Dear design office,

We run solar plants in the desert and service our own machines. Dust takes our output and we have no water, so we need a robot that travels along a row of modules and cleans it dry. We want 1,000 a year.

Our rows are fixed at 20 degrees and one module deep. Each module is 2,278 mm up the slope, 1,134 mm along the row and 35 mm thick. The frame's lip is 12 mm wide and stands 1.5 mm above the glass. Its lower flange is 2 mm thick, and may be drilled on the last module of a row. Neighbouring modules can be 20 mm out of line, in height or up and down the slope. Under both edges the first 100 mm are free. The robot may stand 250 mm above the frames, 100 mm below their top and 400 mm beyond either edge.

It must clean a 2,000 m row out and back within 3.7 hours on one charge, drawing 130 W on average at 25.6 V, the voltage that our depots service. There is no mains on the rows: 5.5 hours of full sun must pay for one cleaning run out and an idle run back. Loose grit must be gone before anything rubs the glass, and the glass must be wiped to within 15 mm of the frame's lip.

It works in winds up to 15 m/s. Parked at the row's end, without power, it must stay put at 50 m/s. Expect 50 °C in the shade, strong sun and fine dust.

Two people carry it between rows, at 20 kg each. Our crews change worn cleaning parts on the row with hand tools.

We know you as a sheet-metal and machining shop. Please plan without large steel moulds for the covers, and for a small crew that assembles by hand.

Regards,
Plant operations

**Design reasoning**

## What the row asks for

The robot spans 2,278 mm of slope and must carry its own energy. I estimate 36 kg, but a tally of the pieces runs nearer to 42 kg, so I take the higher figure where weight hurts and the lower where it helps.

- **Down the slope:** 42 × 9.81 × sin 20° = 141 N, all the time.
- **Along the row at work:** 15 m/s gives 138 Pa. On 0.47 m² of side, with a drag factor of 1.1, that is 71 N. Wiping adds up to 27 N and rolling about 15 N, so 113 N.
- **Parked at 50 m/s:** 1,530 Pa gives 790 N along the row. Lift on 1.0 m² of plan, less the weight, is about 1,200 N, or some 600 N at each end.
- **Speed:** 4,000 m in 3.7 hours is 18 m/min.

## Where the weight goes

| Choice | Taken | Rejected, and why |
|---|---|---|
| Battery and drives | in a housing beyond the lower edge | on top of the beam: even laid flat, the 85 mm battery reaches 248 mm before its mount and cover, and 250 is allowed |
| Drive | one motor, with a shaft to the other end | a motor at each end: 1.58 kg more against 0.8 kg of tube, and the ends can run out of step |
| Guidance | sprung wheels on the frames' sides | flanges on the running wheels: they would need 20 mm of play to pass a misplaced module |
| Loose dust | air jets ahead of the cloth | cloth alone: it drags the grit over the glass |
| Beam | two air ducts that are also its side members | a separate beam with ducts hung under it: the same walls twice |

Each duct is 40 × 80 mm with 1.4 mm walls. Two of them carry the beam's 12 kg over 2.24 m with less than 0.5 mm of sag. A 1 mm folded cover joins them, and a 6 mm plate closes each end.

## Driving without skewing

The wheels are 140 mm across. At 42 rpm they run 18.5 m/min. The gear motor gives 10 N m, which is 143 N at the tread against the 113 N needed; the coupling takes 12.5 N m. A 20 × 2.5 mm tube carries half the torque to the upper end, where 5 N m twists it 2.2°, or 2.7 mm of travel. A 15 mm toothed belt at each end drives the second wheel, so all four pull.

Each axle runs in two sealed 6002 bearings in a turned housing.

## Modules that do not line up

At each end one wheel sits on a rocker that swings about the drive axle. Over 465 mm, 3.5° lifts it 28 mm. The belt keeps its length, because the rocker turns about its pulley. Each diagonal of the robot has one sprung wheel, so it can twist either way.

Four edge wheels on 65 mm arms bear on the frames' sides and swing 25°, or 27 mm. The robot hangs on the upper pair. Its load is 141 N plus 2 × 27 N from the lower arms' springs, 195 N in all. The upper springs hold 2 × 105 N, so with an even share these arms just rest on their stops, until a module stands out or a gust pushes the robot down the slope.

## Blowing first, wiping second

Each duct feeds 28 rubber elbows of 6 mm bore, which blow down the slope from 6 mm above the glass. A blower gives 19 l/s; through 792 mm² that is 24 m/s. Only the leading duct's blower runs, which saves 48 W. The elbows are rubber so that they fold at a step.

Behind them turns a slotted roller with four lines of microfibre and two rubber flippers. They overlap the glass by 10 mm, which covers sag and wear. At 430 rpm a cloth passes every 11 mm of travel on average. A notch in each slot lets a strip be changed with the roller in place.

## Staying on in a storm

A hook at each end reaches 42 mm under the frame. At the dock each hook runs into a fork, and a 10 mm spring-driven bolt drops into a notch. Each bolt takes 395 N of its 1,500 N rating and needs no power.

The motor's brake holds 0.4 × 72 = 29 N m, but at a friction of 0.4 the tyres slip at 0.4 × 332 = 133 N at 36 kg, which is a wind of about 20 m/s, or less if it lifts. So the brake serves only for stops on the row. A stronger gust could push a halted robot off the row's open end, so a fork like the dock's is bolted there for each hook once the robot is on the row, and taken off only to slide it on or off. The forks' slots end 30 mm beyond the point where the sensors turn the robot. A lock's bolt that is out strikes 1 mm before that point, so the bolts must be drawn in there, or the robot turned sooner. The forks' screws need holes in the module at that end too. May we drill the last module at both ends of a row?

If the robot leans on them at 50 m/s, each fork takes 395 N. Without power the lock's bolt is out, and meets the fork's outer prong 31 mm before the hook reaches the slot's end. So the force acts 61 mm beside the fork's two screws, which are 50 mm apart, and each screw presses the frame's 2 mm flange with 521 N, or 43 N/mm². A robot that slides into the forks strikes far harder: at 30 m/s each metre of slide adds about 284 − 133 = 151 J, and more if it lifts. Wind from the other side drives it into the dock's forks in the same way. How the forks, the locks' bolts and the frame can take that blow is still to be worked out.

## Energy

The battery holds 25.6 V × 24 Ah = 614 Wh. Out and back takes 3.6 h × 130 W = 468 Wh. An 80 W panel on the beam, 2,000 mm long, gives 80 × 5.5 × 0.85 = 374 Wh a day with cool cells, but only about 300 Wh at 80 °C, where they lose a fifth; the daily run, which returns with the air off and the roller idling, needs about 1.8 × 130 + 1.8 × 35 = 297 Wh. A panel of 1,634 mm and 65 W would be 0.25 kg lighter, but its 304 Wh would leave only 2% with cool cells, and fall short with hot ones.

## Pieces and how they are made

At 1,000 a year flat and folded parts need no tools of their own. Steel moulds are kept for small parts.

| Pieces | Material | Process, and what it asks |
|---|---|---|
| Lid, hoods | ASA, 2.5 mm | vacuum-formed, routed; 5° draft, both hoods from one tool |
| Ducts, roller core | 6063-T6 | extruded; screw ports and slots come with the section |
| End plates, rockers, arms | 6061-T6, 6 mm | laser-cut, tapped; close bores finished by machine |
| Trays, guards, beam cover | 5052-H32, 1 to 3 mm | laser-cut, folded |
| Hooks, latch keeper | stainless 304 | laser-cut, folded |
| Sensor brackets | steel S355, 4 mm | laser-cut, folded, powder-coated |
| Axles, sleeves | stainless 303 | turned; keyways milled |
| Axle housings | 6061-T6 | turned, flange slotted |
| Wheel hubs, tyres | PA6-GF30, TPU | moulded, tyre over hub; eight of one shape, in two colours |
| Nozzles | EPDM | moulded, 56 in each robot |
| Pocket for the charging and service sockets | ASA | moulded |
| Wipers | microfibre fabric | die-cut, hemmed round a cord |

Motors, blowers, locks, battery with its strap, panel, bearings, belts, sensors, control box and fasteners are bought.

## Leads, assembly and service

The control board sits in a sealed box with one cable entry. Most leads cross the lower bay on a rail above the blowers; those for the upper end lie in channels on the ducts.

The end units are built on the bench, then joined by the ducts and the shaft. Belts follow, then the roller from below, trays, motor and blowers, box and battery, and covers last. The housing and the panel have plugs of their own, so they come off with the box shut, the panel together with the beam cover to which it is glued. The shaft slides 34 mm once its pins are out and is swung aside, so that the wheels on the drive axles come off inboard.

## Check against the brief

| Target | Verdict |
|---|---|
| 250 mm above, 100 below, 400 beyond | met: 200, 57, and 322 at the lower edge; the hooks use 42 of the free 100 mm under the modules |
| 2,000 m out and back in 3.7 h | to be tested; 3.6 h at the rated 42 rpm leaves only about 2% |
| 130 W average at 25.6 V | to be tested; the estimate for calm air is 20 travel, 50 roller, 48 blower, 12 control; a 15 m/s headwind adds at least 22 one way, more than the tailwind gives back on the other, so a saving must be found |
| One day's sun for one run | not shown; hot cells' 300 Wh against 297 leaves nothing for dust on the panel, so a larger panel or a lower draw must be worked out, then tested |
| Modules 20 mm out of line | strokes of 28 and 27 mm; climbing on dusty tyres to be tested |
| Grit off before wiping | to be tested; the jets rest on sums |
| Wiped to 15 mm from the lip | missed at the row's ends, where about 280 mm stays unwiped; elsewhere met on modules in line: 8.5 mm below, 10 mm above, though at mid-roller, where all the cloths' ends meet, only the flippers wipe a 1 mm strip, so these ends must be staggered; beside a joint that is 20 mm out it can be missed. May your crews wipe these places by hand? |
| Work at 15 m/s | thrust met: 143 N against 113; grip missed by the sum, since at 36 kg lift could leave only about 0.4 × (332 − 138) = 78 N; a softer tread, which may wear sooner, must reach a friction of 0.65, so 126 N, in tests on dusty frames |
| Parked at 50 m/s | bolts at 395 of 1,500 N; the hooks under lift and the frame's 2 mm flange to be worked out, then tested |
| 50 °C, sun and dust | to be tested; many batteries of this kind may not be charged above 45 °C, so one rated for the housing's heat must be chosen |
| 40 kg for two people | missed if the 42 kg tally holds; with the 5 kg battery out it is 37 kg, so the battery must be carried apart; its strap has a buckle, as the screws at its feet need tools above and below the tray, and weighing must show where to grip for 20 kg each |
| Cleaning parts changed on the row | met in layout; the time is to be tested |
| No large steel moulds | met |
| Small crew, by hand | not shown; the hours for each robot must be worked out |

Weak spots:

- At the rocker's full 28 mm the edge wheel beside it keeps only about 4 mm of the frame's side; at your 20 mm it keeps about 12 mm.
- The lower edge wheels follow a receding edge by only 2 mm, then leave it. Longer slots in the tray won't do by themselves, as the arms would meet the end plate within 5 mm and their springs go slack before 20 mm. So arms, springs and plate must be laid out anew there, unless a sum shows that the upper pair guides alone.
- The air intake has no filter, so the blowers' motors are potted. Their bearings' life in fine dust is open, and may call for a filter.

The model that follows doesn't yet have the softer tread, or anything that takes the blow at the row's two ends. I hold back its release for both, and for the sums and changes still owed above. It also waits for your answers on wiping by hand and on drilling at both ends.

design.py (build123d, millimetres) builds the pieces and their assembly, and ends with product, the parts list, where each made piece names the folder of its shop programs. Its other words: bodies: what moves as one, the first standing still; joins: how the copies of a body hold; joints: a tree, each at 0 in the pose drawn; stops: copies that meet at the end of a range; couples: gears, screws, belts and cables; springs: their two ends; cables: drawn only; order: each copy with the way it comes from, and how far; show: about six seconds of the product at work; bends: pressed aside as the other moves; yearly: how many are made in a year; spec: the ratings, loads, sizes and flows of such a product; drives: what moves each axis. Part 1 of 4:

FILE: design.py
"""Water-free row-cleaning robot for solar tables, standing on the table that it cleans.

Sizes are in the table's frame: x along the row from the middle of the beam, y up the slope from the
modules' lower edge, z off the top of their frames. The upper end mirrors the lower one.
"""
import functools
import math

from build123d import *


# Solar table
MODULE_L, MODULE_W, MODULE_H = 2278, 1134, 35
MODULE_LIP, MODULE_FLANGE_T, GLASS_Z, GLASS_T, GLASS_INSET = 12, 2, -1.5, 4, 3.5
MODULE_X = [94 + 1138 * k for k in (-1, 0, 1)]
TILT, TABLE_HEIGHT = 20, 480
PROFILE, LEG_X, LEG_Y = 40, (-1475, -75, 1325), (590, 1650)
TRAVEL = (-1310, 1470)  # the sensors turn the robot 30 short of the catches at the open end
CATCH_T, PACKER_T, CATCH_BOLTS = 5, 12, [(75, 16), (125, 16)]  # the edge wheels pass over it; x from the parked robot's middle
CATCH_PLAY, CATCH_FLARE, CATCH_PRONG = 2, 8, 13  # each side of the hook, what the mouth adds to that, and the metal behind the bolt

# Covers
WALL, DRAFT = 2.5, 5
HALF, FRONT, BOW, CORNER, EDGE_R = 327, -305, 2400, 52, 16  # plan of the housing at z = 0
SEAM_Y, SEAM_GAP, RIDGE_Z = -33, 0.5, 190
ROOF_FLAT_Y, ROOF_R = -95, 1100
STEP, STEP_HIGH, STEP_LOW, STEP_FROM, STEP_TO = 5, 86, 34, -266, -105  # ledge of the skirt
RIM_Z, RIM = 1, 12
LATCH_X, LATCH_W, LATCH_FLOOR, LATCH_Z, BUMPER_Z = 222, 42, 18, 70, 30
KEEPER_X, KEEPER_Y, KEEPER_Z, KEEPER_W, KEEPER_T, KEEPER_LEDGE = 220, -268, 107.5, 30, 2, 11  # over the latch's tongue
KEEPER_LEG, KEEPER_ROOM = (264, 286), 2  # its leg stands beside the travel motor, which slides back under its arm
KEEPER_HEEL = 13  # height of the rib that carries its foot on under the motor
LAMP_X, LAMP_Z = -155, 121
STOP_Y, STOP_Z = -80, 135  # stop button on the left wall
VENT_D, VENT_PITCH, VENT_Y, VENT_Z, VENT_COLUMNS, VENT_ROWS = 4, 8, -248, 92, 14, 9
VENT_REACH = 7  # the first columns lie in the rounded corner
HOOD_Y, LAND_Y, HOOD_LOW = 102, 74, 48
HOOD_TAPER = [(HALF, 45), (HALF - 32, 160)]
HOOD_CUT = [(40, HOOD_LOW), (40, 85), (HOOD_Y, 148)]  # rear edge of the side walls
TRIM_R = 10
HOOD_END, HOOD_SKIRT, HOOD_FALL_Y = -208, 8, -60  # closed end of the upper hood, and where its roof starts to fall
HOOD_TOP_SCREW_Y, HOOD_SIDE_SCREW = 92, (-7, 64)
HINGE_X = [122 * k for k in range(-2, 3)]
HINGE_W, HINGE_LEAF, HINGE_T, HINGE_KNUCKLE, HINGE_RISE = 42, 48, 2, 9, 5
HINGE_RIVETS = [(-9, 32), (9, 32)]
BACKING_D, BACKING_T = 12, 1  # a washer backs each rivet under the shell
LID_OPEN = 135
POCKET_X, POCKET_W, POCKET_Z, POCKET_H, POCKET_Y, POCKET_DEPTH = -105, 80, 39, 58, -296, 20
POCKET_EAR = (54, -8)
SOCKETS, SOCKET_THREAD, SOCKET_FACE, SOCKET_TAIL = [(-9, 8), (11, 8)], 10, 3, 15  # charger and service; M8 A-coded to IEC 61076-2-104
PLUG_THREAD, PLUG_REACH, PLUG_D, PLUG_L = 8, 6, 10, 30  # moulded M8 plugs of the housing's and the panel's leads

# Beam
BEAM_TOP, BEAM_LOW, COVER_T, COVER_R = 163, 80, 1, 3
DUCT_X, DUCT_W, DUCT_H, DUCT_WALL, DUCT_RIB = 102, 40, 80, 1.4, 4.5
PORTS, PORT_CORE, PORT_DEPTH = [(14, 34), (-14, -34)], 6.8, 23  # M8 screw ports, from the duct's middle
NOZZLE_D, NOZZLE_GLUE, NOZZLE_SEAT = 9.5, 0.1, 10  # rubber elbows, bonded into the lower screw port's rib; they fold at a step
NOZZLE_INLET, NOZZLE_BORE, NOZZLE_WALL = 7.4, 6, 1.5
NOZZLE_LEGS, NOZZLE_LEAN = (71, 20), 20  # they end 6 above the glass and blow down the slope, at this angle to it
NOZZLE_FIRST, NOZZLE_PITCH, NOZZLES = 78, 78, 28
SIDE_SCREW_Y, SIDE_SCREW_Z, DRAIN_Z = [572 + 412 * k for k in range(4)], 110, 87
TOP_SCREW_Y = (120, 2158)
PANEL_W, PANEL_T, PANEL_BORDER, PANEL_SCREW_Y = 220, 2.5, 14, (148, 809, 1469, 2130)
PANEL_BOX, PANEL_BOX_SIZE = (55, 235), (14, 30, 12)  # junction box under the charging panel, with the socket for its lead
CABLE_WAY = (75, 154)  # channel beside each duct

# Running gear
WHEEL_D, WHEEL_W, WHEEL_Y = 140, 40, -2
TREADS, TREAD_W, TREAD_DEPTH = 48, 3.5, 1.5
HUB_D, HUB_WALL, BOSS_D, BOSS_L = 128, 3, 24, 30
KEYWAY_WALL = 4.5  # a lug carries the boss's wall round the keyway
AXLE_X, AXLE_Z = 232.5, WHEEL_D / 2
EDGE_X, EDGE_Y = 243, 0.2 - WHEEL_D / 2  # the tyres give 0.2 against the frame
ROD_D, ROD_WALL = 20, 2.5
ROD_GRIP, ROD_FREE = 30, 34  # with its pins out the rod slides off either axle and swings aside, which frees the driven wheels
PLATE_IN, PLATE_T = -24, 6
PLATE_HALF, PLATE_LOW, PLATE_TOP = 308, 14, 168
WASHER_D, WASHER_T, THICK_WASHER_T, THIN_WASHER_T, PLAY = 76, 2, 5, 1.5, 0.2
HOUSING_D, HOUSING_L, FLANGE_D, FLANGE_T, NOSE, BOLT_R = 40, 30, 68, 7, 1, 27
HOUSING_GROOVE_Z, HOUSING_BORE, SEAT_RELIEF = 2.55, 28.5, 0.2  # the second bearing stops on the spacer, short of its shoulder
# The housing runs on past its bearing for a DIN 988 shim pack, picked from 0.1 to 2.5 so that a rocker or arm has 0.2 to 0.5 of end float.
HOUSING_LIP, SHIM_D, SHIM_T = 1, 50, 1
BELT_SET = 2  # what a second wheel's housing shifts each way under its screws, to fit and tension its belt
BEARING_D, AXLE_D, AXLE_BEARING_W, STUB_D, ROLLER_BEARING_W = 32, 15, 9, 12, 10  # 6002 and 6201
BEARING_SEAT, JOURNAL, ROD_PLAY = BEARING_D - 0.02, 0.01, 0.25  # N7 and k6 for the rings; play in the rod's raw bore
COLLAR_D, EDGE_COLLAR, AXLE_END, DRIVE_STUB, SECOND_STUB, SLIP = 19, 1, 3, 43, 28, 0.04
WHEEL_KEY, MOTOR_KEY, SHORT_KEY = (5, 20), (4, 20), (4, 14)  # DIN 6885
KEY_DEPTH, KEY_HUB = {4: 2.5, 5: 3}, {4: 1.8, 5: 2.3}
CIRCLIP = {15: (14.3, 1.1, 1, 3.6, 2.2, 1.7, 3.3), 40: (37.5, 1.85, 1.75, 6, 4.4, 2.5, 5.6)}  # DIN 471: groove, its width, ring, lug, band, eye, gap
ROCKER_SWING, ROCKER_BOSS, ROCKER_BAR, BUSH_D = 3.5, 34, (33, 59), 44  # 28 mm at the wheel, which is the room under the hood
SPRING_X, SPRING_LOW, SPRING_HIGH, SPRING_Y = (-162, -142), 22, 144, -13
ARM_L, ARM_TAIL, ARM_SWING, ARM_OVER = 65, 45, 25, 2  # 27 mm at the wheel; the lower arms also follow the frame 2 degrees inward
ARM_SPRING_Y, HANGER_SPRING_Y = -146, -186  # posts of the arms' springs at the lower and the upper end
PIVOT_D, PIVOT_L, PIVOT_FOOT_D, PIVOT_FOOT_T = 10, 10, 24, 3  # the sleeve on which an arm swings
LINK_T, LINK_L, LINK_EYE, SPACERS = 2, 8.5, 4, (10, 18, 20)  # each spring hooks into two links, which stand on spacers
ROCKER_SPRING = dict(wire=2.2, outer=19, active_coils=23, free_length=71, fitted_length=SPRING_HIGH - SPRING_LOW - 2 * LINK_L)
ARM_SPRING = dict(wire=2, outer=17, active_coils=15, free_length=47, fitted_length=EDGE_Y - ARM_SPRING_Y - 2 * LINK_L)
HANGER_SEAT = 0.3  # their thicker wire lies so much further back in a link's eye
HANGER_SPRING = dict(wire=2.8, outer=21, active_coils=18, free_length=72.5, fitted_length=EDGE_Y - HANGER_SPRING_Y - 2 * (LINK_L - HANGER_SEAT))
TEETH, BELT_PITCH, PULLEY_HUB, WHEEL_BELT_W, ROLLER_BELT_W, ROLLER_BELT_Y = 24, 5, 8, 15, 9, -3  # HTD 5M
COUPLING_D, COUPLING_L, COUPLING_Y = 30, 35, -80.5
MOTOR_D, MOTOR_BOSS, MOTOR_PCD, MOTOR_SHAFT, SHORT_SHAFT = 56, 32, 44, 32, 20
TRAVEL_MOTOR_Y, TRAVEL_MOTOR, ROLLER_MOTOR = -124, (58, 58, 24), (44, 78)  # lengths of gearbox, motor and brake
PILLAR_D, PILLAR_R, PILLAR_ANGLES = 14, 47, (-40, 45, 130)  # round the drive axle, from the end plate to the travel motor
PILLAR_SPIGOT_D, PILLAR_SPIGOT_L, PILLAR_TAP, PILLAR_WASHER_T = 8, 5, 14, 2
ROLLER_CENTRES, ROLLER_BELT_LEAN = 77.5, 22  # from the roller to its motor, and degrees off upright
GUARD_T, GUARD_HALF, GUARD_DEPTH, GUARD_END, GUARD_SCREWS = 1, 22.5, 40, 150, [(-60, 39.5), (60, 39.5)]  # a tunnel for each wheel belt
CAP_LAP, CAP_PLAY, CAP_END, CAP_DEPTH = 16, 0.2, 30, 31  # a cap over each pulley, on one screw
CAP_HOLE, KEY_HOLE = COUPLING_D + 3, 7  # it passes over the coupling, and lets a key reach the screws that tension the belt
SHIELD_T, SHIELD_HALF, SHIELD_Y, SHIELD_Z, SHIELD_SLOT = 1.5, 80, 14, 31, 17  # round the roller belt

# Wiper roller
ROLLER_Z = 64  # the strips reach 10 into the glass's plane, for its sag and their wear
SWEPT_D, CORE_D, CORE_WALL, CORE_Y, SLOTS, BEAD_D, CORD_R = 151, 46, 1.4, 20, 6, 6, 18.2
SLOT_D, SLOT_MOUTH, LAND_W, WIPER_T, FLIPPER_T = 6.6, 3.2, 5, 1, 1
CORD_D, HEM_L, HEM_GAP = BEAD_D - 2 * WIPER_T, 14, 0.1  # the cloth is hemmed round a plain cord, and stitched outside the slot
NOTCH_AT, NOTCH_L = 200, 50  # where a slot's lips are cut away, so that its strip is changed with the roller in place
SHAFT_FLANGE, SHAFT_SPIGOT, SHAFT_PIN, SHAFT_GLUE = 3, 50, 25, 0.3
YOKE_T, YOKE_BOSS_R, YOKE_HALF, YOKE_LOW, YOKE_TOP = 12, 25, 110, 35, 71  # the roller's housings
YOKE_SCREW, YOKE_LIFT, YOKE_DROP = (98, 57), 10, 2  # their slots let the roller rise to take its belt, and sink to tension it
FLOATING_SEAT, ROLLER_FLOAT = BEARING_D + 0.02, 1.5  # the upper bearing slides in its seat, and stands this far off its lip

# Tray and what stands on it
SHEET_T, TRAY_Z, TRAY_HALF, TRAY_FRONT, UPPER_FRONT = 3, 6, 303, -283, -198
TRAY_SIDE_TOP, TRAY_LIP_TOP, TRAY_BACK_TOP, TAB_LOW, TAB_IN = 110, 39, 31, 38, 276
TRAY_LIPS, TRAY_BACK_X = [(-240, -149), (-61, 240)], (72, 136)
TAB_BOLTS = [(286, 63), (286, 88)]
HOOK_BOLT_X, SHIELD_BOLT_X, BACK_BOLT_X, BACK_BOLT_Z = 35, 62, 122, 23
HOOK_W, HOOK_TOP, HOOK_Z, HOOK_TIP = 100, 31, -57, 42  # clear of the frame, and still under it, over the edge arms' whole stroke
LOCK, LOCK_TOP, LOCK_FLANGE, LOCK_GLAND = (28, 24, 45), 3, (50, 32, 2), (8, -3)  # parking lock on each hook; its gland's length and height
LOCK_SCREWS = [(x, z) for x in (-19.5, 19.5) for z in (-16, -36)]
BOLT_D, BOLT_OUT, BOLT_STROKE, BOLT_PLAY = 10, 12, 10, 1  # its bolt, which a spring pushes out and a coil draws in
BRACKET_T, ARM_Z, ARM_W, SENSOR_X, SENSOR_Y, SENSOR_SCREW_PITCH = 4, 43, 18, 331, 46, 20
SENSOR_H = 7  # its underside clears the modules over the rockers' whole stroke
BLOWER_AT, BLOWER_W, BLOWER_R, BLOWER_MOUTH, BLOWER_NOSE_Y = (-132, 88), 34, 58, 28, -58
BLOWER_EARS, BLOWER_FOOT_Y, SPOUT_WALL, SPOUT_GRIP, SPOUT_L = [(-46, 46), (42, -42)], (-165, -100), 2, 0.3, 46
BATTERY, BATTERY_AT, STRAP_Y, STRAP_W, STRAP_T, STRAP_FOOT = (240, 85, 152), (58, -232.5), -245, 40, 1.5, 24
PAD_T, PAD_FITTED = 3, 2  # foam under the battery
BUCKLE, BUCKLE_Z = (7, 48, 40), 84  # on the strap's left leg, below the battery's plug; flat, so that the screw in the foot passes it
BOX, BOX_AT, BOX_WALL, BOX_LID, BOARD_Z = (160, 120, 80), (-210, -214), 3, 10, 9
BOX_SCREWS = [(x, y) for x in (-73, 73) for y in (-53, 53)]
BOARD, BOARD_NOTCH = (150, 108, 1.6), 11
BOARD_SCREWS = [(x, y) for x in (-58, 58) for y in (-48, 48)]
CONVERTER, CONVERTER_AT, CONVERTER_LIFT = (27, 45, 1.6), (62, -20.5), 10  # the panel's step-down converter stands on the board
CONVERTER_SCREWS = [(9, 18.5), (-9, -18.5)]
CONVERTER_FEET = [(CONVERTER_AT[0] + x, CONVERTER_AT[1] + y) for x, y in CONVERTER_SCREWS]
ENTRY, ENTRY_CUT, ENTRY_Z = (120, 58, 17), (86, 46), 50  # cable entry on the box's rear wall; the plugs pass its windows
ENTRY_SCREWS = [(x, y) for x in (-51.5, 51.5) for y in (-16, 16)]
ENTRY_PITCH, ENTRY_WINDOW, INSERT_GRIP = 21.5, 20, 0.3  # its eight slit inserts are pressed in from inside, once the leads are laid
INSERT_HOLES = {"7": [(0, 0, 7)], "5": [(0, 0, 5)], "3x4": [(-5, -3, 4), (0, 4, 4), (5, -3, 4)]}  # (x, z, lead's diameter)
ENTRY_ROWS = (("3x4", "5", "3x4", "5"), ("7", "7", "7", "3x4"))  # the lower and the upper row, from the left
SWITCH_AT = (-24, 66)  # (y, z) in the box's right wall
SEAL_T, SEAL_SQUEEZE = 1.5, 0.25  # washers of the main switch and the lamp, and the cable entry's gasket
# Plugs on the board
LID_HEADER, MOTOR_HEADERS, BLOWER_HEADERS = (-52, 19), [(-26, 19), (0, 19)], [(26, 19), (52, 19)]
SENSOR_HEADERS, SOLAR_HEADER, CHARGE_HEADER = [(13 * k, 35) for k in range(-3, 1)], (48, -47), (52, 35)
LOCK_HEADERS, SERVICE_HEADER = [(-68, -15), (-58, -15)], (12, 35)
BATTERY_HEADER, SWITCH_HEADER, RADIO_AT = (50, 8), (45, -18), (-18, -40)
RADIO_SOCKET = (RADIO_AT[0] - 6, RADIO_AT[1] - 7)  # U.FL, on the module's corner
PANEL_HEADER, OUTPUT_HEADER = (1, 17), (8.3, -17.5)  # on the converter

# Harness
RAIL_T, RAIL_Z, RAIL_X, RAIL_Y = 2, 166, (-160, 160), (-134, -76)  # the rail that carries the leads over blowers and roller motor
RAIL_ARM, RAIL_TAB, RAIL_SCREW = 20, 150, (93, 156)  # its two arms: width, lower edge of their tabs, and their screws in the end plate
RAIL_WRAPS, WRAP_T, WRAP_W = (-150, 45), 1.2, 3.6  # cable ties round the rail and its leads
LANE = dict(upper_left=-80, upper_lock=-84.5, housing=-89.5, panel=-98, upper_right=-102.5, right=-107, travel=-113, blower=-119, lock=-123.5, roller=-129.5)
MOUNT_HOLE, MOUNT_L = 6.5, 7  # ties with a fir-tree foot
MOUNT_TIES = {"Mount tie 4": (4, 5), "Mount tie 7": (7, 6), "Mount tie 10": (PLUG_D, 7.5), "Stand-off tie": (4, 22)}  # what each holds, and how high
RAIL_TIES, LINE_PLUG_X = {"Mount tie 10": (-44, LANE["housing"]), "Mount tie 7": (148, LANE["travel"])}, -30
PLATE_TIES = [(150, 148), (225, 121)]  # (x, z) on the outer face of both end plates, for the right sensors' leads
STAND_OFFS, INNER_TIES = [(-98, 150), (-262, 133)], [(-62, 118), (-138, 45)]  # upper plate: past the rocker's ear, and round the roller's housing
WALL_TIES, LOW_WALL_TIE = [(-72, 70), (-55, 28)], (-105, 28)  # (y, z) in the side walls; the lower left lead stays low
FLOOR_TIE_X, FLOOR_BUSH, FLOOR_BUSH_D = 60, (64, -152), 12  # the locks' leads
SENSOR_CLIP_Y, LAMP_CLIP_X, LAMP_CLIP_Y, BOX_CLIP = 3, (-250, -185), -200, (18, 51)  # stuck under the sensors' arms and the lid, and at (y, z) on the box

SLOPE = math.tan(math.radians(DRAFT))
PLATE_OUT = PLATE_IN - PLATE_T
ROCKER_IN = PLATE_OUT - WASHER_T - 2 * PLAY
ROCKER_OUT = ROCKER_IN - PLATE_T
HOUSING_BODY = HOUSING_L - NOSE - FLANGE_T
COLLAR = WHEEL_Y - (PLATE_IN + FLANGE_T + NOSE)
FLOOR = TRAY_Z + SHEET_T
BEAM_L = MODULE_L - 2 * PLATE_IN
DUCT_Z = BEAM_TOP - COVER_T - DUCT_H / 2
LAND_Z = BEAM_TOP + WALL
HOOD_PITCH = math.degrees(math.atan2(RIDGE_Z - LAND_Z, LAND_Y - SEAM_Y))
PIVOT_X = EDGE_X - ARM_L
ROD_SPIGOT, ROD_Y = ROD_FREE + ROD_GRIP, WHEEL_Y + BOSS_L + ROD_FREE
ROD_PIN_Y = ROD_Y + ROD_GRIP / 2
BOLT_Y = PLATE_OUT - SHEET_T - LOCK[1] / 2
CORE_L = MODULE_L - 2 * CORE_Y - ROLLER_FLOAT
CORE_BORE = 2 * (CORD_R - SLOT_D / 2 - CORE_WALL)
PILLAR_L = PLATE_OUT - TRAVEL_MOTOR_Y - PLATE_T
SPOUT_Z = BLOWER_AT[1] + BLOWER_R - BLOWER_MOUTH / 2
CLEAR = {3: 3.4, 4: 4.5, 5: 5.5, 6: 6.6, 8: 8.4}
PITCH = {3: 0.5, 4: 0.7, 5: 0.8, 6: 1, 8: 1.25}
LEAD = 0.5  # lead-in chamfer
TAPPING_PILOT, RIVET_HOLE, CLINCH_HOLE, PIN_D, M6_WASHER_T = 3.3, 4.1, 6.4, 5, 1.6
X, Y, Z = Vector(1, 0, 0), Vector(0, 1, 0), Vector(0, 0, 1)
BASE = (Align.CENTER, Align.CENTER, Align.MIN)
UNDER = (Align.CENTER, Align.CENTER, Align.MAX)
MINMIN = (Align.MIN, Align.MIN)


def polar(r, angle):
    return r * math.cos(math.radians(angle)), r * math.sin(math.radians(angle))


def spot(point, z_dir=Z, x_dir=None):
    """A place whose z points along z_dir."""
    z_dir = Vector(z_dir).normalized()
    x_dir = Vector(x_dir or (X if abs(z_dir.Z) > 0.7 else Z))
    return Plane(point, x_dir - z_dir * x_dir.dot(z_dir), z_dir).location


def holes(places, d, reach=6):
    """Holes along the z of each place, through a wall."""
    with Locations(*places):
        Cylinder(d / 2, 2 * reach, mode=Mode.SUBTRACT)


def turned(outline):
    """A body of revolution about z, from (diameter, z) corners."""
    with BuildSketch(Plane.XZ) as section:
        Polygon(*[(d / 2, z) for d, z in outline], align=None)
    revolve(section.sketch, Axis.Z)


def flat(plane, corners, t, radius=0, rounded=()):
    """A flat of sheet, t thick along the plane's normal; the corners listed in rounded get the radius."""
    with BuildSketch() as outline:
        Polygon(*corners, align=None)
        if rounded:
            fillet([outline.vertices().sort_by_distance((*corners[k], 0))[0] for k in rounded], radius)
    extrude(plane * outline.sketch, t, dir=plane.z_dir)


def bend(start, end, first, second, t, r=None):
    """A square bend of inside radius r, or else t, about the line start to end, from the radial direction first to second."""
    start, end, r = Vector(start), Vector(end), r or t
    with BuildSketch(Plane(start, first, Vector(first).cross(second))) as quarter:
        Circle(r + t)
        Circle(r, mode=Mode.SUBTRACT)
        Rectangle(r + 2 * t, r + 2 * t, align=MINMIN, mode=Mode.INTERSECT)
    extrude(quarter.sketch, (end - start).length, dir=(end - start).normalized())


def rectangle(x0, x1, y0, y1):
    return [(x0, y0), (x1, y0), (x1, y1), (x0, y1)]


def across(y):
    """The plane of (x, z) at y; its normal points down the slope."""
    return Plane.XZ.offset(-y)


# ---------------------------------------------------------------- covers

def on_front(x, z):
    """The place on the lid's bowed front wall, z outward."""
    r = BOW - z * SLOPE
    return spot((x, FRONT + BOW - math.sqrt(r * r - x * x), z), (x / r, -math.sqrt(r * r - x * x) / r, SLOPE))


def on_side(side, y, z):
    return spot((side * (HALF - z * SLOPE), y, z), (side, 0, SLOPE))


HOOD_LEAF = Pos(0, SEAM_Y, RIDGE_Z) * Rot(-HOOD_PITCH, 0, 0)
LID_LEAF = Pos(0, SEAM_Y, RIDGE_Z) * Rot(0, 0, 180)
HOOD_RIVETS, LID_RIVETS = ([Pos(x, 0, 0) * leaf * Pos(*at) for x in HINGE_X for at in HINGE_RIVETS] for leaf in (HOOD_LEAF, LID_LEAF))
HOOD_TOP_SCREWS = [Pos(side * DUCT_X, HOOD_TOP_SCREW_Y, LAND_Z) for side in (1, -1)]
HOOD_SIDE_SCREWS = [on_side(side, *HOOD_SIDE_SCREW) for side in (1, -1)]
VENTS = [spot(on_side(side, VENT_Y + VENT_PITCH * (column + row % 2 / 2), VENT_Z + VENT_PITCH * row).position, side * X)
         for side in (1, -1) for row in range(VENT_ROWS) for column in range(VENT_COLUMNS)]
BUMPERS = [on_front(side * LATCH_X, BUMPER_Z) for side in (1, -1)]
LID_HOLES = [(LID_RIVETS, RIVET_HOLE), ([on_front(LATCH_X, LATCH_Z)], 10.2), (BUMPERS, CLEAR[4]),
             ([on_front(LAMP_X, LAMP_Z)], 12.2), ([on_side(-1, STOP_Y, STOP_Z)], 22.3)]
HOOD_HOLES = [(HOOD_TOP_SCREWS, CLEAR[5]), (HOOD_SIDE_SCREWS, CLEAR[6])]  # a size over, as the hoods grow in the sun
WINDOW = (POCKET_W, POCKET_H - 2, 4)  # width, height and corner radius of the lid's opening to the sockets


def lid_plan(out, z):
    with BuildSketch(Plane.XY.offset(z)) as plan:
        with Locations((0, FRONT + BOW)):
            Circle(BOW + out)
        Rectangle(2 * (HALF + out), 500, align=(Align.CENTER, Align.MAX), mode=Mode.INTERSECT)
        fillet(plan.vertices().group_by(Axis.Y)[0], CORNER + out)
    return plan.sketch


def foot_of(inset):
    """Height at which a cover's solid starts, and how far its plan stands out there."""
    foot = -20 - inset
    return foot, -foot * SLOPE - inset / math.cos(math.radians(DRAFT))


@functools.cache
def lid_body(inset):
    """The lid as a solid: its outside, or with inset = WALL the room in it."""
    foot, flare = foot_of(inset)
    with BuildPart() as dome:
        extrude(lid_plan(flare, foot), 240, taper=DRAFT)
        with BuildSketch(Plane.YZ):
            with BuildLine():
                roof = CenterArc((ROOF_FLAT_Y, RIDGE_Z - ROOF_R), ROOF_R - inset, 90, 13)
                Polyline(roof @ 1, ((roof @ 1).X, -40), (20, -40), (20, RIDGE_Z - inset), roof @ 0)
            make_face()
        extrude(amount=400, both=True, mode=Mode.INTERSECT)
        crown = dome.edges().filter_by(lambda e: e.bounding_box().min.Z > STEP_HIGH)
        fillet(crown.filter_by(lambda e: abs(e.center().X) > HALF - CORNER or e.center().Y < FRONT + CORNER), EDGE_R - inset)
    with BuildPart() as skirt:
        extrude(lid_plan(flare + STEP, foot), 140, taper=DRAFT)
        with BuildSketch(Plane.YZ):  # the ledge falls in an S along each side
            with BuildLine():
                run, fall = (STEP_TO - STEP_FROM) / 2, (STEP_HIGH - STEP_LOW) / 2
                radius, turn = (run**2 + fall**2) / (2 * fall), 2 * math.degrees(math.atan2(fall, run))
                upper = CenterArc((STEP_FROM, STEP_HIGH - radius), radius - inset, 90, -turn)
                lower = CenterArc((STEP_TO, STEP_LOW + radius), radius + inset, 270 - turn, turn)
                Polyline(lower @ 1, (20, STEP_LOW - inset), (20, -40), (-340, -40), (-340, STEP_HIGH - inset), upper @ 0)
            make_face()
        extrude(amount=400, both=True, mode=Mode.INTERSECT)
        with BuildSketch(across(STEP_FROM - 4)) as recess:  # for the latch, and its twin on the left
            top, floor, half = STEP_HIGH - inset, LATCH_FLOOR - inset, LATCH_W / 2 + inset
            side = [(half, floor), (half + 3, top), (half + 15, top), (half + 15, top + 20)]
            Polygon(*[(LATCH_X + x, z) for x, z in side], *[(LATCH_X - x, z) for x, z in side[::-1]], align=None)
            fillet(recess.vertices().group_by(Axis.Y)[0], 5 + inset)
            fillet(recess.vertices().filter_by(lambda v: abs(v.Y - top) < 0.01 and abs(v.X - LATCH_X) < half + 5), 8 - inset)
            mirror(about=Plane.YZ)
        extrude(amount=80, mode=Mode.SUBTRACT)
        walls = skirt.faces().filter_by(lambda f: abs(f.normal_at().Z - math.sin(math.radians(DRAFT))) < 0.001 and f.center().Y < SEAM_Y)
        fillet([e for wall in walls for e in wall.edges() if e.bounding_box().min.Z > RIM_Z], 4 - inset)
    with BuildPart() as body:
        add(dome.part)
        add(skirt.part)
        if not inset:  # the sheet bridges the crease above the ledge
            fillet([e for e in body.edges(Select.NEW) if e.bounding_box().min.Z > RIM_Z and e.center().Y < SEAM_Y], 2)
    return body.part


def make_lid():
    with BuildPart() as lid:
        add(lid_body(0))
        extrude(lid_plan(STEP + RIM, RIM_Z), WALL)
        add(lid_body(WALL), mode=Mode.SUBTRACT)
        split(bisect_by=Plane.XY.offset(RIM_Z))
        split(bisect_by=across(SEAM_Y - SEAM_GAP))
        with BuildSketch(across(POCKET_Y + 4)):
            with Locations((POCKET_X, POCKET_Z)):
                RectangleRounded(*WINDOW)
        extrude(amount=20, mode=Mode.SUBTRACT)
        holes(VENTS, VENT_D, VENT_REACH)
        for places, d in LID_HOLES:
            holes(places, d, 4)
    return lid.part


@functools.cache
def hood_body(inset):
    """Both hoods are trimmed from this one form."""
    foot, flare = foot_of(inset)
    with BuildPart() as body:
        with BuildSketch(Plane.XY.offset(foot)) as plan:
            side = [(HALF, HOOD_END), *HOOD_TAPER]
            Polygon(*side, *[(-x, y) for x, y in side[::-1]], align=None)
            for corners, radius in zip(plan.vertices().group_by(Axis.Y), (CORNER, 250, CORNER)):
                fillet([plan.vertices().sort_by_distance(corner)[0] for corner in corners], radius)
            offset(amount=flare)
        extrude(amount=240, taper=DRAFT)
        with BuildSketch(Plane.YZ) as roof:
            back = Vector(HOOD_FALL_Y, RIDGE_Z) + Vector(polar(220, 180 + HOOD_PITCH))
            Polygon((back.X, -40), (200, -40), (200, LAND_Z), (LAND_Y, LAND_Z), (SEAM_Y, RIDGE_Z), (HOOD_FALL_Y, RIDGE_Z), (back.X, back.Y), align=None)
            fillet(roof.vertices().filter_by_position(Axis.X, HOOD_FALL_Y, LAND_Y), 40)
            if inset:
                offset(amount=-inset, kind=Kind.INTERSECTION)
        extrude(amount=400, both=True, mode=Mode.INTERSECT)
        crown = body.edges().filter_by(lambda e: e.bounding_box().min.Z > STEP_HIGH)
        fillet(crown.filter_by(lambda e: abs(e.center().X) > 1 or not HOOD_FALL_Y - 10 < e.center().Y < HOOD_Y), EDGE_R - inset)
    return body.part


def hood_trim(start):
    """What is kept of a hood, seen from the side; the hollow corners keep the cutter's radius."""
    corners = [*start, *HOOD_CUT]
    with BuildSketch() as kept:
        Polygon(*corners, (HOOD_Y, RIDGE_Z + 10), (start[0][0], RIDGE_Z + 10), align=None)
        hollow = [b for a, b, c in zip(corners, corners[1:], corners[2:]) if (Vector(b) - Vector(a)).cross(Vector(c) - Vector(b)).Z < 0]
        fillet([kept.vertices().sort_by_distance((*corner, 0))[0] for corner in hollow], TRIM_R)
    return kept.sketch


def hood(trim, rivets):
    with BuildPart() as shell:
        add(hood_body(0))
        add(hood_body(WALL), mode=Mode.SUBTRACT)
        extrude(Plane.YZ * hood_trim(trim), 400, both=True, mode=Mode.INTERSECT)
        for places, d in HOOD_HOLES + rivets:
            holes(places, d, 4)
    return shell.part


LOWER_HOOD_TRIM = [(SEAM_Y + SEAM_GAP, HOOD_LOW)]
UPPER_HOOD_TRIM = [(HOOD_END - 10, HOOD_SKIRT), (SEAM_Y - 30, HOOD_SKIRT), (SEAM_Y, HOOD_LOW)]


def make_lower_hood():
    return hood(LOWER_HOOD_TRIM, [(HOOD_RIVETS, RIVET_HOLE)])


def make_upper_hood():
    return hood(UPPER_HOOD_TRIM, [])


def make_contact_pocket():
    """Its mouth lies on z = 0 and its floor rises into the housing."""
    ears = [(side * POCKET_EAR[0], POCKET_EAR[1]) for side in (1, -1)]
    with BuildPart() as pocket:
        with BuildSketch():
            RectangleRounded(POCKET_W + 2 * WALL, POCKET_H, 6)
        extrude(amount=POCKET_DEPTH, taper=2)
        with BuildSketch():
            with Locations((0, POCKET_EAR[1])):
                SlotCenterToCenter(2 * POCKET_EAR[0], 16)
        extrude(amount=WALL, taper=2)
        with BuildSketch(Plane.XY.offset(WALL)):
            with Locations(*ears):
                Circle(4.2)
        extrude(amount=TRAY_FRONT - POCKET_Y - WALL, taper=1)
        with BuildSketch():
            RectangleRounded(POCKET_W, POCKET_H - 2 * WALL, 6 - WALL)
        extrude(amount=POCKET_DEPTH - WALL, taper=2, mode=Mode.SUBTRACT)
        with Locations(*[(x, y, 1.8) for x, y in ears]):
            Cone(TAPPING_PILOT / 2 - 0.05, TAPPING_PILOT / 2 + 0.15, POCKET_DEPTH, align=BASE, mode=Mode.SUBTRACT)
        holes([(-x, y, POCKET_DEPTH) for x, y in SOCKETS], SOCKET_THREAD + 0.2, 4)
    return pocket.part


# ---------------------------------------------------------------- beam

DUCT_TOP_HOLES = sorted([*TOP_SCREW_Y, *PANEL_SCREW_Y, HOOD_TOP_SCREW_Y, MODULE_L - HOOD_TOP_SCREW_Y])
NOZZLE_Y = [NOZZLE_FIRST + NOZZLE_PITCH * k for k in range(NOZZLES)]


def duct_section(side):
    """Box section with two screw ports, ribs for the cover's screws, and a cable channel on its inner wall."""
    w, h, t = DUCT_W / 2, DUCT_H / 2, DUCT_WALL
    with BuildSketch() as room:
        Rectangle(DUCT_W - 2 * t, DUCT_H - 2 * t)
        for x, z in PORTS:
            with Locations((x * 1.5, z + math.copysign(x / 2, z))):
                RectangleRounded(26, 26, 6, mode=Mode.SUBTRACT)
        with Locations((3, h)):
            Rectangle(16, 2 * DUCT_RIB, mode=Mode.SUBTRACT)
        with Locations((w, SIDE_SCREW_Z - DUCT_Z)):
            Rectangle(2 * DUCT_RIB, 10, mode=Mode.SUBTRACT)
        for x, z in PORTS:
            with Locations((x, z)):
                Circle(PORT_CORE / 2)
                Rectangle(8, PORT_CORE / 2, rotation=225 if x > 0 else 45, align=(Align.MIN, Align.CENTER))
    with BuildSketch() as section:
        Rectangle(DUCT_W, DUCT_H)
        for corner, radius in (((w, h), COVER_R), ((-w, h), 2), ((-w, -h), 2), ((w, -h), 2)):
            fillet(section.vertices().sort_by_distance((*corner, 0))[0], radius)
        x, z = CABLE_WAY[0] - DUCT_X - 8.5, CABLE_WAY[1] - DUCT_Z - 8.5
        Polygon((x, z), (-w, z), (-w, z + t), (x + t, z + t), (x + t, z + 10), (x, z + 10), align=None)
        add(room.sketch, mode=Mode.SUBTRACT)
        if side < 0:
            mirror(about=Plane.YZ, mode=Mode.REPLACE)
    return section.sketch


def nozzle_seats(side):
    return [Pos(side * PORTS[1][0], y - PLATE_IN, -DUCT_H / 2) * Rot(NOZZLE_LEAN, 0, 0) for y in NOZZLE_Y]


def duct_holes(side):
    """Places, diameter and depth of all that is drilled in a duct."""
    return [([Pos(0, y - PLATE_IN, DUCT_H / 2) for y in DUCT_TOP_HOLES], TAPPING_PILOT, DUCT_RIB + 1),
            ([spot((side * DUCT_W / 2, y - PLATE_IN, SIDE_SCREW_Z - DUCT_Z), side * X) for y in SIDE_SCREW_Y], TAPPING_PILOT, DUCT_RIB + 1),
            ([seat * Rot(180, 0, 0) for seat in nozzle_seats(side)], NOZZLE_D, NOZZLE_SEAT + 5)]


def duct_ports(side):
    return [spot((side * x, y, z), out) for x, z in PORTS for y, out in ((0, -Y), (BEAM_L, Y))]


def air_duct(side):
    with BuildPart() as duct:
        extrude(Plane.XZ * duct_section(side), BEAM_L, dir=Y)
        for places, d, depth in duct_holes(side):
            holes(places, d, depth)
        holes(duct_ports(side), 8, PORT_DEPTH)
    return duct.part


def make_right_air_duct():
    return air_duct(1)


def make_left_air_duct():
    return air_duct(-1)


NOZZLE_KNEE = spot((0, 0, -NOZZLE_LEGS[0]), -Y, X)  # its z points out of the mouth


def nozzle_bores():
    """The stem's bore with its ball end, and the mouth's bore."""
    with BuildPart() as stem:
        with Locations((0, 0, -NOZZLE_LEGS[0])):
            Cone(NOZZLE_BORE / 2, NOZZLE_INLET / 2, NOZZLE_LEGS[0] + NOZZLE_SEAT, align=BASE)
            Sphere(NOZZLE_BORE / 2 + 0.1)
    with BuildPart() as mouth:
        with Locations(NOZZLE_KNEE):
            Cylinder(NOZZLE_BORE / 2, NOZZLE_LEGS[1], align=BASE)
    return stem.part, mouth.part


def make_air_nozzle():
    """A square elbow. Its slanted shoulder, about the origin, lies under the duct and turns its mouth down the slope"""
    outside, root = NOZZLE_BORE + 2 * NOZZLE_WALL, NOZZLE_D + 1.5
    with BuildPart() as nozzle:
        turned([(0, NOZZLE_SEAT), (root, NOZZLE_SEAT), (root, -NOZZLE_SEAT), (outside, -NOZZLE_LEGS[0]), (0, -NOZZLE_LEGS[0])])
        split(bisect_by=Plane.XY.rotated((-NOZZLE_LEAN, 0, 0)), keep=Keep.BOTTOM)
        Cylinder((NOZZLE_D - NOZZLE_GLUE) / 2, 2 * NOZZLE_SEAT)
        with Locations((0, 0, -NOZZLE_LEGS[0])):
            Sphere(outside / 2 + 0.2)
        with Locations(NOZZLE_KNEE):
            Cylinder(outside / 2, NOZZLE_LEGS[1], align=BASE)
        add(nozzle_bores(), mode=Mode.SUBTRACT)
    return nozzle.part


COVER_HALF = DUCT_X + DUCT_W / 2 + COVER_T


def make_beam_cover():
    t, y0, y1 = COVER_T, PLATE_IN + 1, MODULE_L - PLATE_IN - 1
    x, z = COVER_HALF - t - COVER_R, BEAM_TOP - t - COVER_R
    with BuildPart() as cover:
        flat(Plane.XY.offset(BEAM_TOP - t), rectangle(-x, x, y0, y1), t)
        for side in (1, -1):
            bend((side * x, y0, z), (side * x, y1, z), Z, side * X, t, COVER_R)
            flat(Plane.YZ.offset(side * (COVER_HALF - t / 2) - t / 2), rectangle(y0, y1, BEAM_LOW, z), t, 3, (0, 1))
            holes([(side * DUCT_X, y, BEAM_TOP) for y in DUCT_TOP_HOLES], CLEAR[4])
            holes([spot((side * COVER_HALF, y, SIDE_SCREW_Z), X) for y in SIDE_SCREW_Y], CLEAR[4])
            holes([spot((side * COVER_HALF, y, DRAIN_Z), X) for y in SIDE_SCREW_Y], 3)
        with BuildSketch(Plane.XY.offset(BEAM_TOP)):
            with Locations((PANEL_BOX[0], PANEL_BOX[1] - PLUG_L / 2)):  # passes the junction box with its plug
                RectangleRounded(PANEL_BOX_SIZE[0] + 4, PANEL_BOX_SIZE[1] + PLUG_L + 16, 3)
        extrude(amount=-t, mode=Mode.SUBTRACT)
    return cover.part


def make_drive_rod():
    length = MODULE_L - 2 * ROD_Y
    with BuildPart() as rod:
        Cylinder(ROD_D / 2, length, align=BASE)
        Cylinder(ROD_D / 2 - ROD_WALL, length, align=BASE, mode=Mode.SUBTRACT)
        holes([spot((0, 0, z), X) for z in (ROD_PIN_Y - ROD_Y, length - ROD_PIN_Y + ROD_Y)], CLEAR[PIN_D], ROD_D)
    return rod.part


# ---------------------------------------------------------------- end plates, rockers and arms, drawn as (x, z)

def bolt_circle(x, y, start):
    return [(x + dx, y + dy) for dx, dy in (polar(BOLT_R, start + 120 * k) for k in range(3))]


MOTOR_SCREWS = [polar(MOTOR_PCD / 2, 45 + 90 * k) for k in range(4)]
ROLLER_MOTOR_AT = tuple(Vector(0, ROLLER_Z) + Vector(polar(ROLLER_CENTRES, 90 - ROLLER_BELT_LEAN)))[:2]
HOOK_SCREWS, SHIELD_SCREWS = ([(side * x, BACK_BOLT_Z) for side in (1, -1)] for x in (HOOK_BOLT_X, SHIELD_BOLT_X))
YOKE_SCREWS = [(side * YOKE_SCREW[0], YOKE_SCREW[1]) for side in (1, -1)]
PILLARS = [polar(PILLAR_R, angle) for angle in PILLAR_ANGLES]
PORT_BOLTS = [(side * (DUCT_X + x), DUCT_Z + z) for side in (1, -1) for x, z in PORTS]
UPPER_PLATE_TAPS = {5: bolt_circle(AXLE_X, AXLE_Z, 90) + HOOK_SCREWS + [(x, SPRING_LOW) for x in SPRING_X], 6: YOKE_SCREWS}
RAIL_SCREWS = [(side * RAIL_SCREW[0], RAIL_SCREW[1]) for side in (1, -1)]
LOWER_PLATE_TAPS = {**UPPER_PLATE_TAPS, 5: UPPER_PLATE_TAPS[5] + SHIELD_SCREWS + RAIL_SCREWS}
ROCKER_TAPS = {5: bolt_circle(-AXLE_X, AXLE_Z, 90) + [(x, SPRING_HIGH) for x in SPRING_X], 4: GUARD_SCREWS}
ARM_TAPS = {5: bolt_circle(ARM_L, 0, 0) + [(-ARM_TAIL, 0)]}
PILOT_D, BORED_PILOT_D, MOTOR_PILOT_D = HOUSING_D + 0.2, HOUSING_D + 0.04, MOTOR_BOSS + 0.04
ARM_BUSH_D, SLOT_PLAY = 12, BELT_SET + 0.5
ROCKER_BUSH_FIT, ARM_BUSH_FIT = (0.08, 0.1), (0.06, 0.06)  # interference in the seat, and the play that is left on the journal (E10)


def swing_slot(centre, radius, start, end):
    """The slot in which an axle housing swings about centre; it meets the slot's ends at the two angles."""
    spare = math.copysign(math.degrees(SLOT_PLAY / radius), end - start)
    with BuildSketch() as slot:
        SlotArc(CenterArc(centre, radius, start + spare, end - start - 2 * spare, mode=Mode.PRIVATE), HOUSING_D + 2 * SLOT_PLAY)
    return slot.sketch


def tapped(taps):
    for d, places in taps.items():
        with Locations(*places):
            Circle(d / 2, mode=Mode.SUBTRACT)


def end_plate(lower):
    """The plate that closes the beam and carries the wheels"""
    low = [(TAB_IN, PLATE_LOW), (TAB_IN + 4, TAB_LOW - 2), (PLATE_HALF, TAB_LOW - 2), (PLATE_HALF, 100)]
    right = [*low, (272, 116), (130, PLATE_TOP)]
    left = [*low, (262, 146), (172, 146), (172, SPRING_HIGH - 9), (130, SPRING_HIGH - 9), (130, PLATE_TOP)]
    with BuildPart() as plate:
        with BuildSketch() as outline:
            Polygon(*right, *[(-x, z) for x, z in left[::-1]], align=None)
            fillet(outline.vertices(), 4)
            add(swing_slot((AXLE_X, AXLE_Z), 2 * AXLE_X, 180, 180 - ROCKER_SWING), mode=Mode.SUBTRACT)
            with Locations((AXLE_X, AXLE_Z)):
                Circle((BORED_PILOT_D if lower else PILOT_D) / 2, mode=Mode.SUBTRACT)
                if lower:
                    with Locations(*PILLARS):
                        Circle(PILLAR_SPIGOT_D / 2, mode=Mode.SUBTRACT)
            tapped(LOWER_PLATE_TAPS if lower else UPPER_PLATE_TAPS)
            with Locations(*PORT_BOLTS):
                Circle(CLEAR[8] / 2, mode=Mode.SUBTRACT)
            with Locations(*PLATE_TIES, *([] if lower else STAND_OFFS + INNER_TIES)):
                Circle(MOUNT_HOLE / 2, mode=Mode.SUBTRACT)
            for side in (1, -1):
                with Locations(*[(side * x, z) for x, z in TAB_BOLTS + [(BACK_BOLT_X, BACK_BOLT_Z)]]):
                    Circle(CLEAR[5] / 2, mode=Mode.SUBTRACT)
                with Locations((side * CABLE_WAY[0], CABLE_WAY[1])):
                    Circle(6, mode=Mode.SUBTRACT)
                if lower:
                    with Locations((side * DUCT_X, SPOUT_Z)):
                        RectangleRounded(BLOWER_W + 2 * SPOUT_WALL, BLOWER_MOUTH + 2 * SPOUT_WALL, 2 * SPOUT_WALL, mode=Mode.SUBTRACT)
            if lower:
                with Locations(ROLLER_MOTOR_AT):
                    Circle(MOTOR_BOSS / 2 + 0.1, mode=Mode.SUBTRACT)
                    with Locations(*MOTOR_SCREWS):
                        Circle(CLEAR[5] / 2, mode=Mode.SUBTRACT)
        extrude(amount=PLATE_T)
    return plate.part


def make_lower_end_plate():
    return end_plate(True)


def make_upper_end_plate():
    return end_plate(False)


def make_motor_bracket():
    """Drawn about the drive axle. The motor's pilot and the pillars' holes are bored in one set-up, as in the end plate"""
    boss, ear = MOTOR_D / 2 + 3, PILLAR_D / 2 + 3
    with BuildPart() as bracket:
        with BuildSketch() as outline:
            Circle(boss)
            for angle in PILLAR_ANGLES:
                SlotCenterPoint(polar(PILLAR_R / 2, angle), polar(PILLAR_R, angle), 2 * ear)
            fillet(outline.vertices().filter_by(lambda v: math.hypot(v.X, v.Y) < boss + 0.01 and any(math.dist((v.X, v.Y), polar(boss, a)) < 1.2 * ear for a in PILLAR_ANGLES)), 6)
            Circle(MOTOR_PILOT_D / 2, mode=Mode.SUBTRACT)
            for d, places in ((PILLAR_SPIGOT_D, PILLARS), (CLEAR[5], MOTOR_SCREWS)):
                with Locations(*places):
                    Circle(d / 2, mode=Mode.SUBTRACT)
        extrude(amount=PLATE_T)
    return bracket.part


def roller_housing(seat):
    """A yoke that lies on the end plate with z = 0, and takes its bearing from the other face"""
    with BuildPart() as yoke:
        with BuildSketch() as outline:
            with Locations((0, YOKE_LOW)):
                Rectangle(2 * YOKE_HALF, YOKE_TOP - YOKE_LOW, align=(Align.CENTER, Align.MIN))
            with Locations((0, ROLLER_Z)):
                Circle(YOKE_BOSS_R)
            fillet(outline.vertices().filter_by(lambda v: v.Y < YOKE_TOP + 0.01), 6)
            with Locations((0, ROLLER_Z)):
                Circle(HOUSING_BORE / 2, mode=Mode.SUBTRACT)
            with Locations(*[(x, z + (YOKE_DROP - YOKE_LIFT) / 2) for x, z in YOKE_SCREWS]):
                SlotCenterToCenter(YOKE_LIFT + YOKE_DROP, CLEAR[6], 90, mode=Mode.SUBTRACT)
        extrude(amount=YOKE_T)
        with Locations((0, ROLLER_Z, YOKE_T)):
            Cylinder(seat / 2, ROLLER_BEARING_W, align=UNDER, mode=Mode.SUBTRACT)
            Cone(seat / 2, seat / 2 + LEAD, LEAD, align=UNDER, mode=Mode.SUBTRACT)
    return yoke.part


def make_roller_housing():
    return roller_housing(BEARING_SEAT)


def make_upper_roller_housing():
    return roller_housing(FLOATING_SEAT)


def make_rocker():
    """Swings about the drive axle and carries the second wheel"""
    (low, high), ear = ROCKER_BAR, 11
    with BuildPart() as rocker:
        with BuildSketch() as outline:
            with Locations((AXLE_X, AXLE_Z), (-AXLE_X, AXLE_Z)):
                Circle(ROCKER_BOSS)
            Polygon((-AXLE_X + 10, AXLE_Z - 25), (-AXLE_X + 45, low), (AXLE_X - 45, low), (AXLE_X - 10, AXLE_Z - 25), (AXLE_X - 10, AXLE_Z + 25),
                    (AXLE_X - 110, high), (SPRING_X[1] + ear, high), (SPRING_X[1] + ear, SPRING_HIGH + ear), (SPRING_X[0] - ear, SPRING_HIGH + ear),
                    (-AXLE_X + 10, AXLE_Z + 25), align=None)
            fillet(outline.vertices().filter_by_position(Axis.X, -AXLE_X + 20, AXLE_X - 20), 8)
            with Locations((AXLE_X, AXLE_Z)):
                Circle(BUSH_D / 2, mode=Mode.SUBTRACT)
            with Locations((-AXLE_X, AXLE_Z)):
                SlotCenterToCenter(2 * BELT_SET, PILOT_D, mode=Mode.SUBTRACT)
            tapped(ROCKER_TAPS)
        extrude(amount=PLATE_T)
    return rocker.part

def make_edge_arm():
    """Lever about the origin: edge wheel on one side, spring on the other"""
    with BuildPart() as arm:
        with BuildSketch():
            with Locations((ARM_L, 0)):
                Circle(FLANGE_D / 2 + 1)
            with Locations((-ARM_TAIL, 0)):
                Circle(9)
            Polygon((-ARM_TAIL, -9), (ARM_L - 10, -26), (ARM_L - 10, 26), (-ARM_TAIL, 9), align=None)
            with Locations((ARM_L, 0)):
                Circle(PILOT_D / 2, mode=Mode.SUBTRACT)
            Circle(ARM_BUSH_D / 2, mode=Mode.SUBTRACT)
            tapped(ARM_TAPS)
        extrude(amount=PLATE_T)
    return arm.part


def make_ring(outside, bore, height):
    with BuildPart() as ring:
        with BuildSketch():
            Circle(outside / 2)
            Circle(bore / 2, mode=Mode.SUBTRACT)
        extrude(amount=height)
    return ring.part


def make_plain_bush(seat, journal, interference, play):
    """Before it is pressed in; its bore then closes by the interference."""
    return make_ring(seat + interference, journal + interference + play, PLATE_T)


def make_guide_washer():
    return make_ring(WASHER_D, HOUSING_D + 0.4, WASHER_T)


def make_keeper_washer():
    return make_ring(WASHER_D, HOUSING_D + 0.4, THICK_WASHER_T)


def make_spring_link():
    """The spring's hook lies in the eye at the origin, and pulls along +x"""
    with BuildPart() as link:
        with BuildSketch() as outline:
            shoulder = HANGER_SPRING["outer"] / 2 - HANGER_SPRING["wire"]
            half = [(-LINK_L - 6, 5), (-4, shoulder), (0, shoulder), (0, 4.5), (5, 4.5)]
            Polygon(*half, *[(x, -y) for x, y in half[::-1]], align=None)
            fillet(outline.vertices().filter_by(lambda v: v.X != 0), 3)
            with Locations((-LINK_L, 0)):
                Circle(CLEAR[5] / 2, mode=Mode.SUBTRACT)
            with Locations(((ROCKER_SPRING["wire"] - LINK_EYE) / 2, 0)):
                Circle(LINK_EYE / 2, mode=Mode.SUBTRACT)
        extrude(amount=LINK_T / 2, both=True)
    return link.part


def tension_spring(sizes):
    return make_ring(sizes["outer"], sizes["outer"] - 2 * sizes["wire"], sizes["fitted_length"])


def make_rocker_spring():
    return tension_spring(ROCKER_SPRING)


def make_arm_spring():
    return tension_spring(ARM_SPRING)


def make_hanger_spring():
    return tension_spring(HANGER_SPRING)



BLOWER_BACK_X = [side * DUCT_X - BLOWER_W / 2 for side in (1, -1)]
BLOWER_FOOT = 16  # from the bracket's upright to its bolts
STRAP_BOLTS = [(BATTERY_AT[0] + side * (BATTERY[0] / 2 + STRAP_FOOT - 8), STRAP_Y) for side in (1, -1)]
BLOWER_BOLTS = [(x + BLOWER_FOOT, y) for x in BLOWER_BACK_X for y in BLOWER_FOOT_Y]
BOX_BOLTS = [(BOX_AT[0] + x, BOX_AT[1] + y * 0.8) for x, y in BOX_SCREWS]
KEEPER_BOLTS = [(x, KEEPER_Y + 13) for x in (sum(KEEPER_LEG) / 2, LATCH_X)]  # one under the leg, one under the tongue
POCKET_SCREWS = [(POCKET_X + side * POCKET_EAR[0], POCKET_Z + POCKET_EAR[1]) for side in (1, -1)]
TRAY_BACK = PLATE_OUT - 2 * SHEET_T
TRAY_SIDE = TRAY_HALF - 2 * SHEET_T
WALL_X = TRAY_HALF - SHEET_T


def floor_ties(left):
    """Places of the ties in a floor's right wall, in its left wall and under it; the lead lies along each one's x."""
    walls = [spot((side * WALL_X, y, z), -side * X, Z if z > TAB_LOW else Y) for side, ties in ((1, WALL_TIES), (-1, left)) for y, z in ties]
    return walls + [spot((FLOOR_TIE_X, BOLT_Y, TRAY_Z), -Z, X)]


TRAY_TIES, BRACKET_TIES = floor_ties([LOW_WALL_TIE, WALL_TIES[1]]), floor_ties(WALL_TIES)


def tray_walls(front, side_outline):
    """Side walls with their tabs, and a rear flange each side of the hook, which bolt to the end plate."""
    t, z = SHEET_T, TRAY_Z + 2 * SHEET_T
    for side in (1, -1):
        x = side * TRAY_SIDE
        bend((x, front, z), (x, TRAY_BACK - 2, z), -Z, side * X, t)
        outline = [(TRAY_BACK - 2, z), (TRAY_BACK - 2, TAB_LOW), (TRAY_BACK, TAB_LOW), (TRAY_BACK, TRAY_SIDE_TOP), *side_outline, (front, z)]
        flat(Plane.YZ.offset(side * (TRAY_HALF - t / 2) - t / 2), outline, t, 8, range(4, 4 + len(side_outline)))
        bend((x, TRAY_BACK, TAB_LOW), (x, TRAY_BACK, TRAY_SIDE_TOP), side * X, Y, t)
        flat(across(PLATE_OUT), rectangle(side * TAB_IN, x, TAB_LOW, TRAY_SIDE_TOP), t, 4, (0, 3))
        holes([spot((side * x, PLATE_OUT, z), Y) for x, z in TAB_BOLTS], CLEAR[5], 4)
        x0, x1 = sorted(side * x for x in TRAY_BACK_X)
        bend((x0, TRAY_BACK, z), (x1, TRAY_BACK, z), -Z, Y, t)
        flat(across(PLATE_OUT), rectangle(x0, x1, z, TRAY_BACK_TOP), t, 4, (2, 3))
        holes([spot((side * BACK_BOLT_X, PLATE_OUT, BACK_BOLT_Z), Y)], CLEAR[5], 4)


def arm_seats(over, post_y):
    """What a floor needs for its two edge arms: the slots that stop them, and holes for their pivots and spring posts."""
    with BuildSketch(Plane.XY.offset(TRAY_Z)) as seats:
        add(swing_slot((PIVOT_X, EDGE_Y), ARM_L, over, -ARM_SWING))
        add(swing_slot((-PIVOT_X, EDGE_Y), ARM_L, 180 - over, 180 + ARM_SWING))
        for d, x, y in ((CLEAR[6], PIVOT_X, EDGE_Y), (CLEAR[5], PIVOT_X - ARM_TAIL, post_y)):
            with Locations((x, y), (-x, y)):
                Circle(d / 2)
    extrude(seats.sketch, SHEET_T, mode=Mode.SUBTRACT)


def make_tray():
    t, z, side_end, lip = SHEET_T, TRAY_Z + 2 * SHEET_T, -243, TRAY_FRONT + 2 * SHEET_T
    with BuildPart() as tray:
        half = [(TRAY_LIPS[1][1] + 20, lip), (TRAY_SIDE - 10, side_end - 20), (TRAY_SIDE, side_end), (TRAY_SIDE, TRAY_BACK)]
        flat(Plane.XY.offset(TRAY_Z), half + [(-x, y) for x, y in half[::-1]], t)
        tray_walls(side_end, [(TRAY_BACK - 100, TRAY_SIDE_TOP), (side_end, 32)])
        for x0, x1 in TRAY_LIPS:
            bend((x0, lip, z), (x1, lip, z), -Z, -Y, t)
            flat(across(TRAY_FRONT + t), rectangle(x0, x1, z, TRAY_LIP_TOP), t, 4, (2, 3))
        holes([spot((x, TRAY_FRONT, z), Y) for x, z in POCKET_SCREWS], CLEAR[4], 4)
        arm_seats(ARM_OVER, ARM_SPRING_Y)
        holes([(x, y, TRAY_Z) for x, y in STRAP_BOLTS + BLOWER_BOLTS], CLEAR[5])
        holes([(x, y, TRAY_Z) for x, y in BOX_BOLTS + KEEPER_BOLTS], CLEAR[4])
        holes([(*FLOOR_BUSH, TRAY_Z)], FLOOR_BUSH_D)
        holes(TRAY_TIES, MOUNT_HOLE, 4)
    return tray.part


def make_edge_bracket():
    """The upper end's short tray, on whose edge wheels the robot hangs."""
    with BuildPart() as bracket:
        side_end, post = -130, PIVOT_X - ARM_TAIL
        half = [(post - 55, EDGE_Y), (post - 25, UPPER_FRONT), (post + 35, UPPER_FRONT), (TRAY_SIDE - 20, side_end - 16), (TRAY_SIDE, side_end), (TRAY_SIDE, TRAY_BACK)]
        flat(Plane.XY.offset(TRAY_Z), half + [(-x, y) for x, y in half[::-1]], SHEET_T, 15, (0, 1, 2, 3, 8, 9, 10, 11))
        tray_walls(side_end, [(TRAY_BACK - 16, TRAY_SIDE_TOP), (side_end, 32)])
        arm_seats(0, HANGER_SPRING_Y)
        holes(BRACKET_TIES, MOUNT_HOLE, 4)
    return bracket.part


def clinch_places(side):
    """Where a sensor bracket's three clinch nuts sit on its inner faces."""
    return [on_side(side, *HOOD_SIDE_SCREW) * Pos(0, 0, -WALL - BRACKET_T) * Rot(180, 0, 0), *[spot((side * x, PLATE_IN + BRACKET_T, z), Y) for x, z in TAB_BOLTS]]


def sensor_bracket(side):
    """Bolts to the end plate; its side leg holds the hood and its arm the row-end sensor."""
    t, top = BRACKET_T, 97
    y, z = PLATE_IN + 2 * t, ARM_Z + 2 * t
    normal = Vector(1, 0, SLOPE).normalized()
    low, high = (on_side(1, y, h).position - normal * (WALL + 2 * t) for h in (z + 4, top))
    with BuildPart() as bracket:
        flat(across(PLATE_IN + t), [(TAB_IN, z), (low.X, z), (low.X, low.Z), (high.X, high.Z), (TAB_IN, high.Z)], t, 4, (4,))
        bend(low, high, -Y, normal, t)
        flat(Plane(low + normal * t, Y, normal), rectangle(0, 22, 0, (high - low).length), t, 4, (1, 2))
        bend((TAB_IN, y, z), (low.X, y, z), -Y, -Z, t)
        x0, x1, tip, inner = SENSOR_X - ARM_W / 2, SENSOR_X + ARM_W / 2, SENSOR_Y + 20, AXLE_X + WHEEL_D / 2 + 1
        arm = [(TAB_IN, y), (low.X, y), (low.X, -10), (x1, -10), (x1, tip), (x0, tip), (x0, 26), (inner, 8), (inner, WHEEL_Y - 3), (TAB_IN, WHEEL_Y - 3)]
        flat(Plane.XY.offset(ARM_Z), arm, t, 3, range(2, 10))
        holes(clinch_places(1), CLINCH_HOLE, t + 1)
        holes([(SENSOR_X, SENSOR_Y + k * SENSOR_SCREW_PITCH / 2, ARM_Z) for k in (1, -1)], CLEAR[3])
        if side < 0:
            mirror(about=Plane.YZ, mode=Mode.REPLACE)
    return bracket.part


def make_right_sensor_bracket():
    return sensor_bracket(1)


def make_left_sensor_bracket():
    return sensor_bracket(-1)


LOCK_TAPS = [spot((x, PLATE_OUT - SHEET_T, z), -Y) for x, z in LOCK_SCREWS]
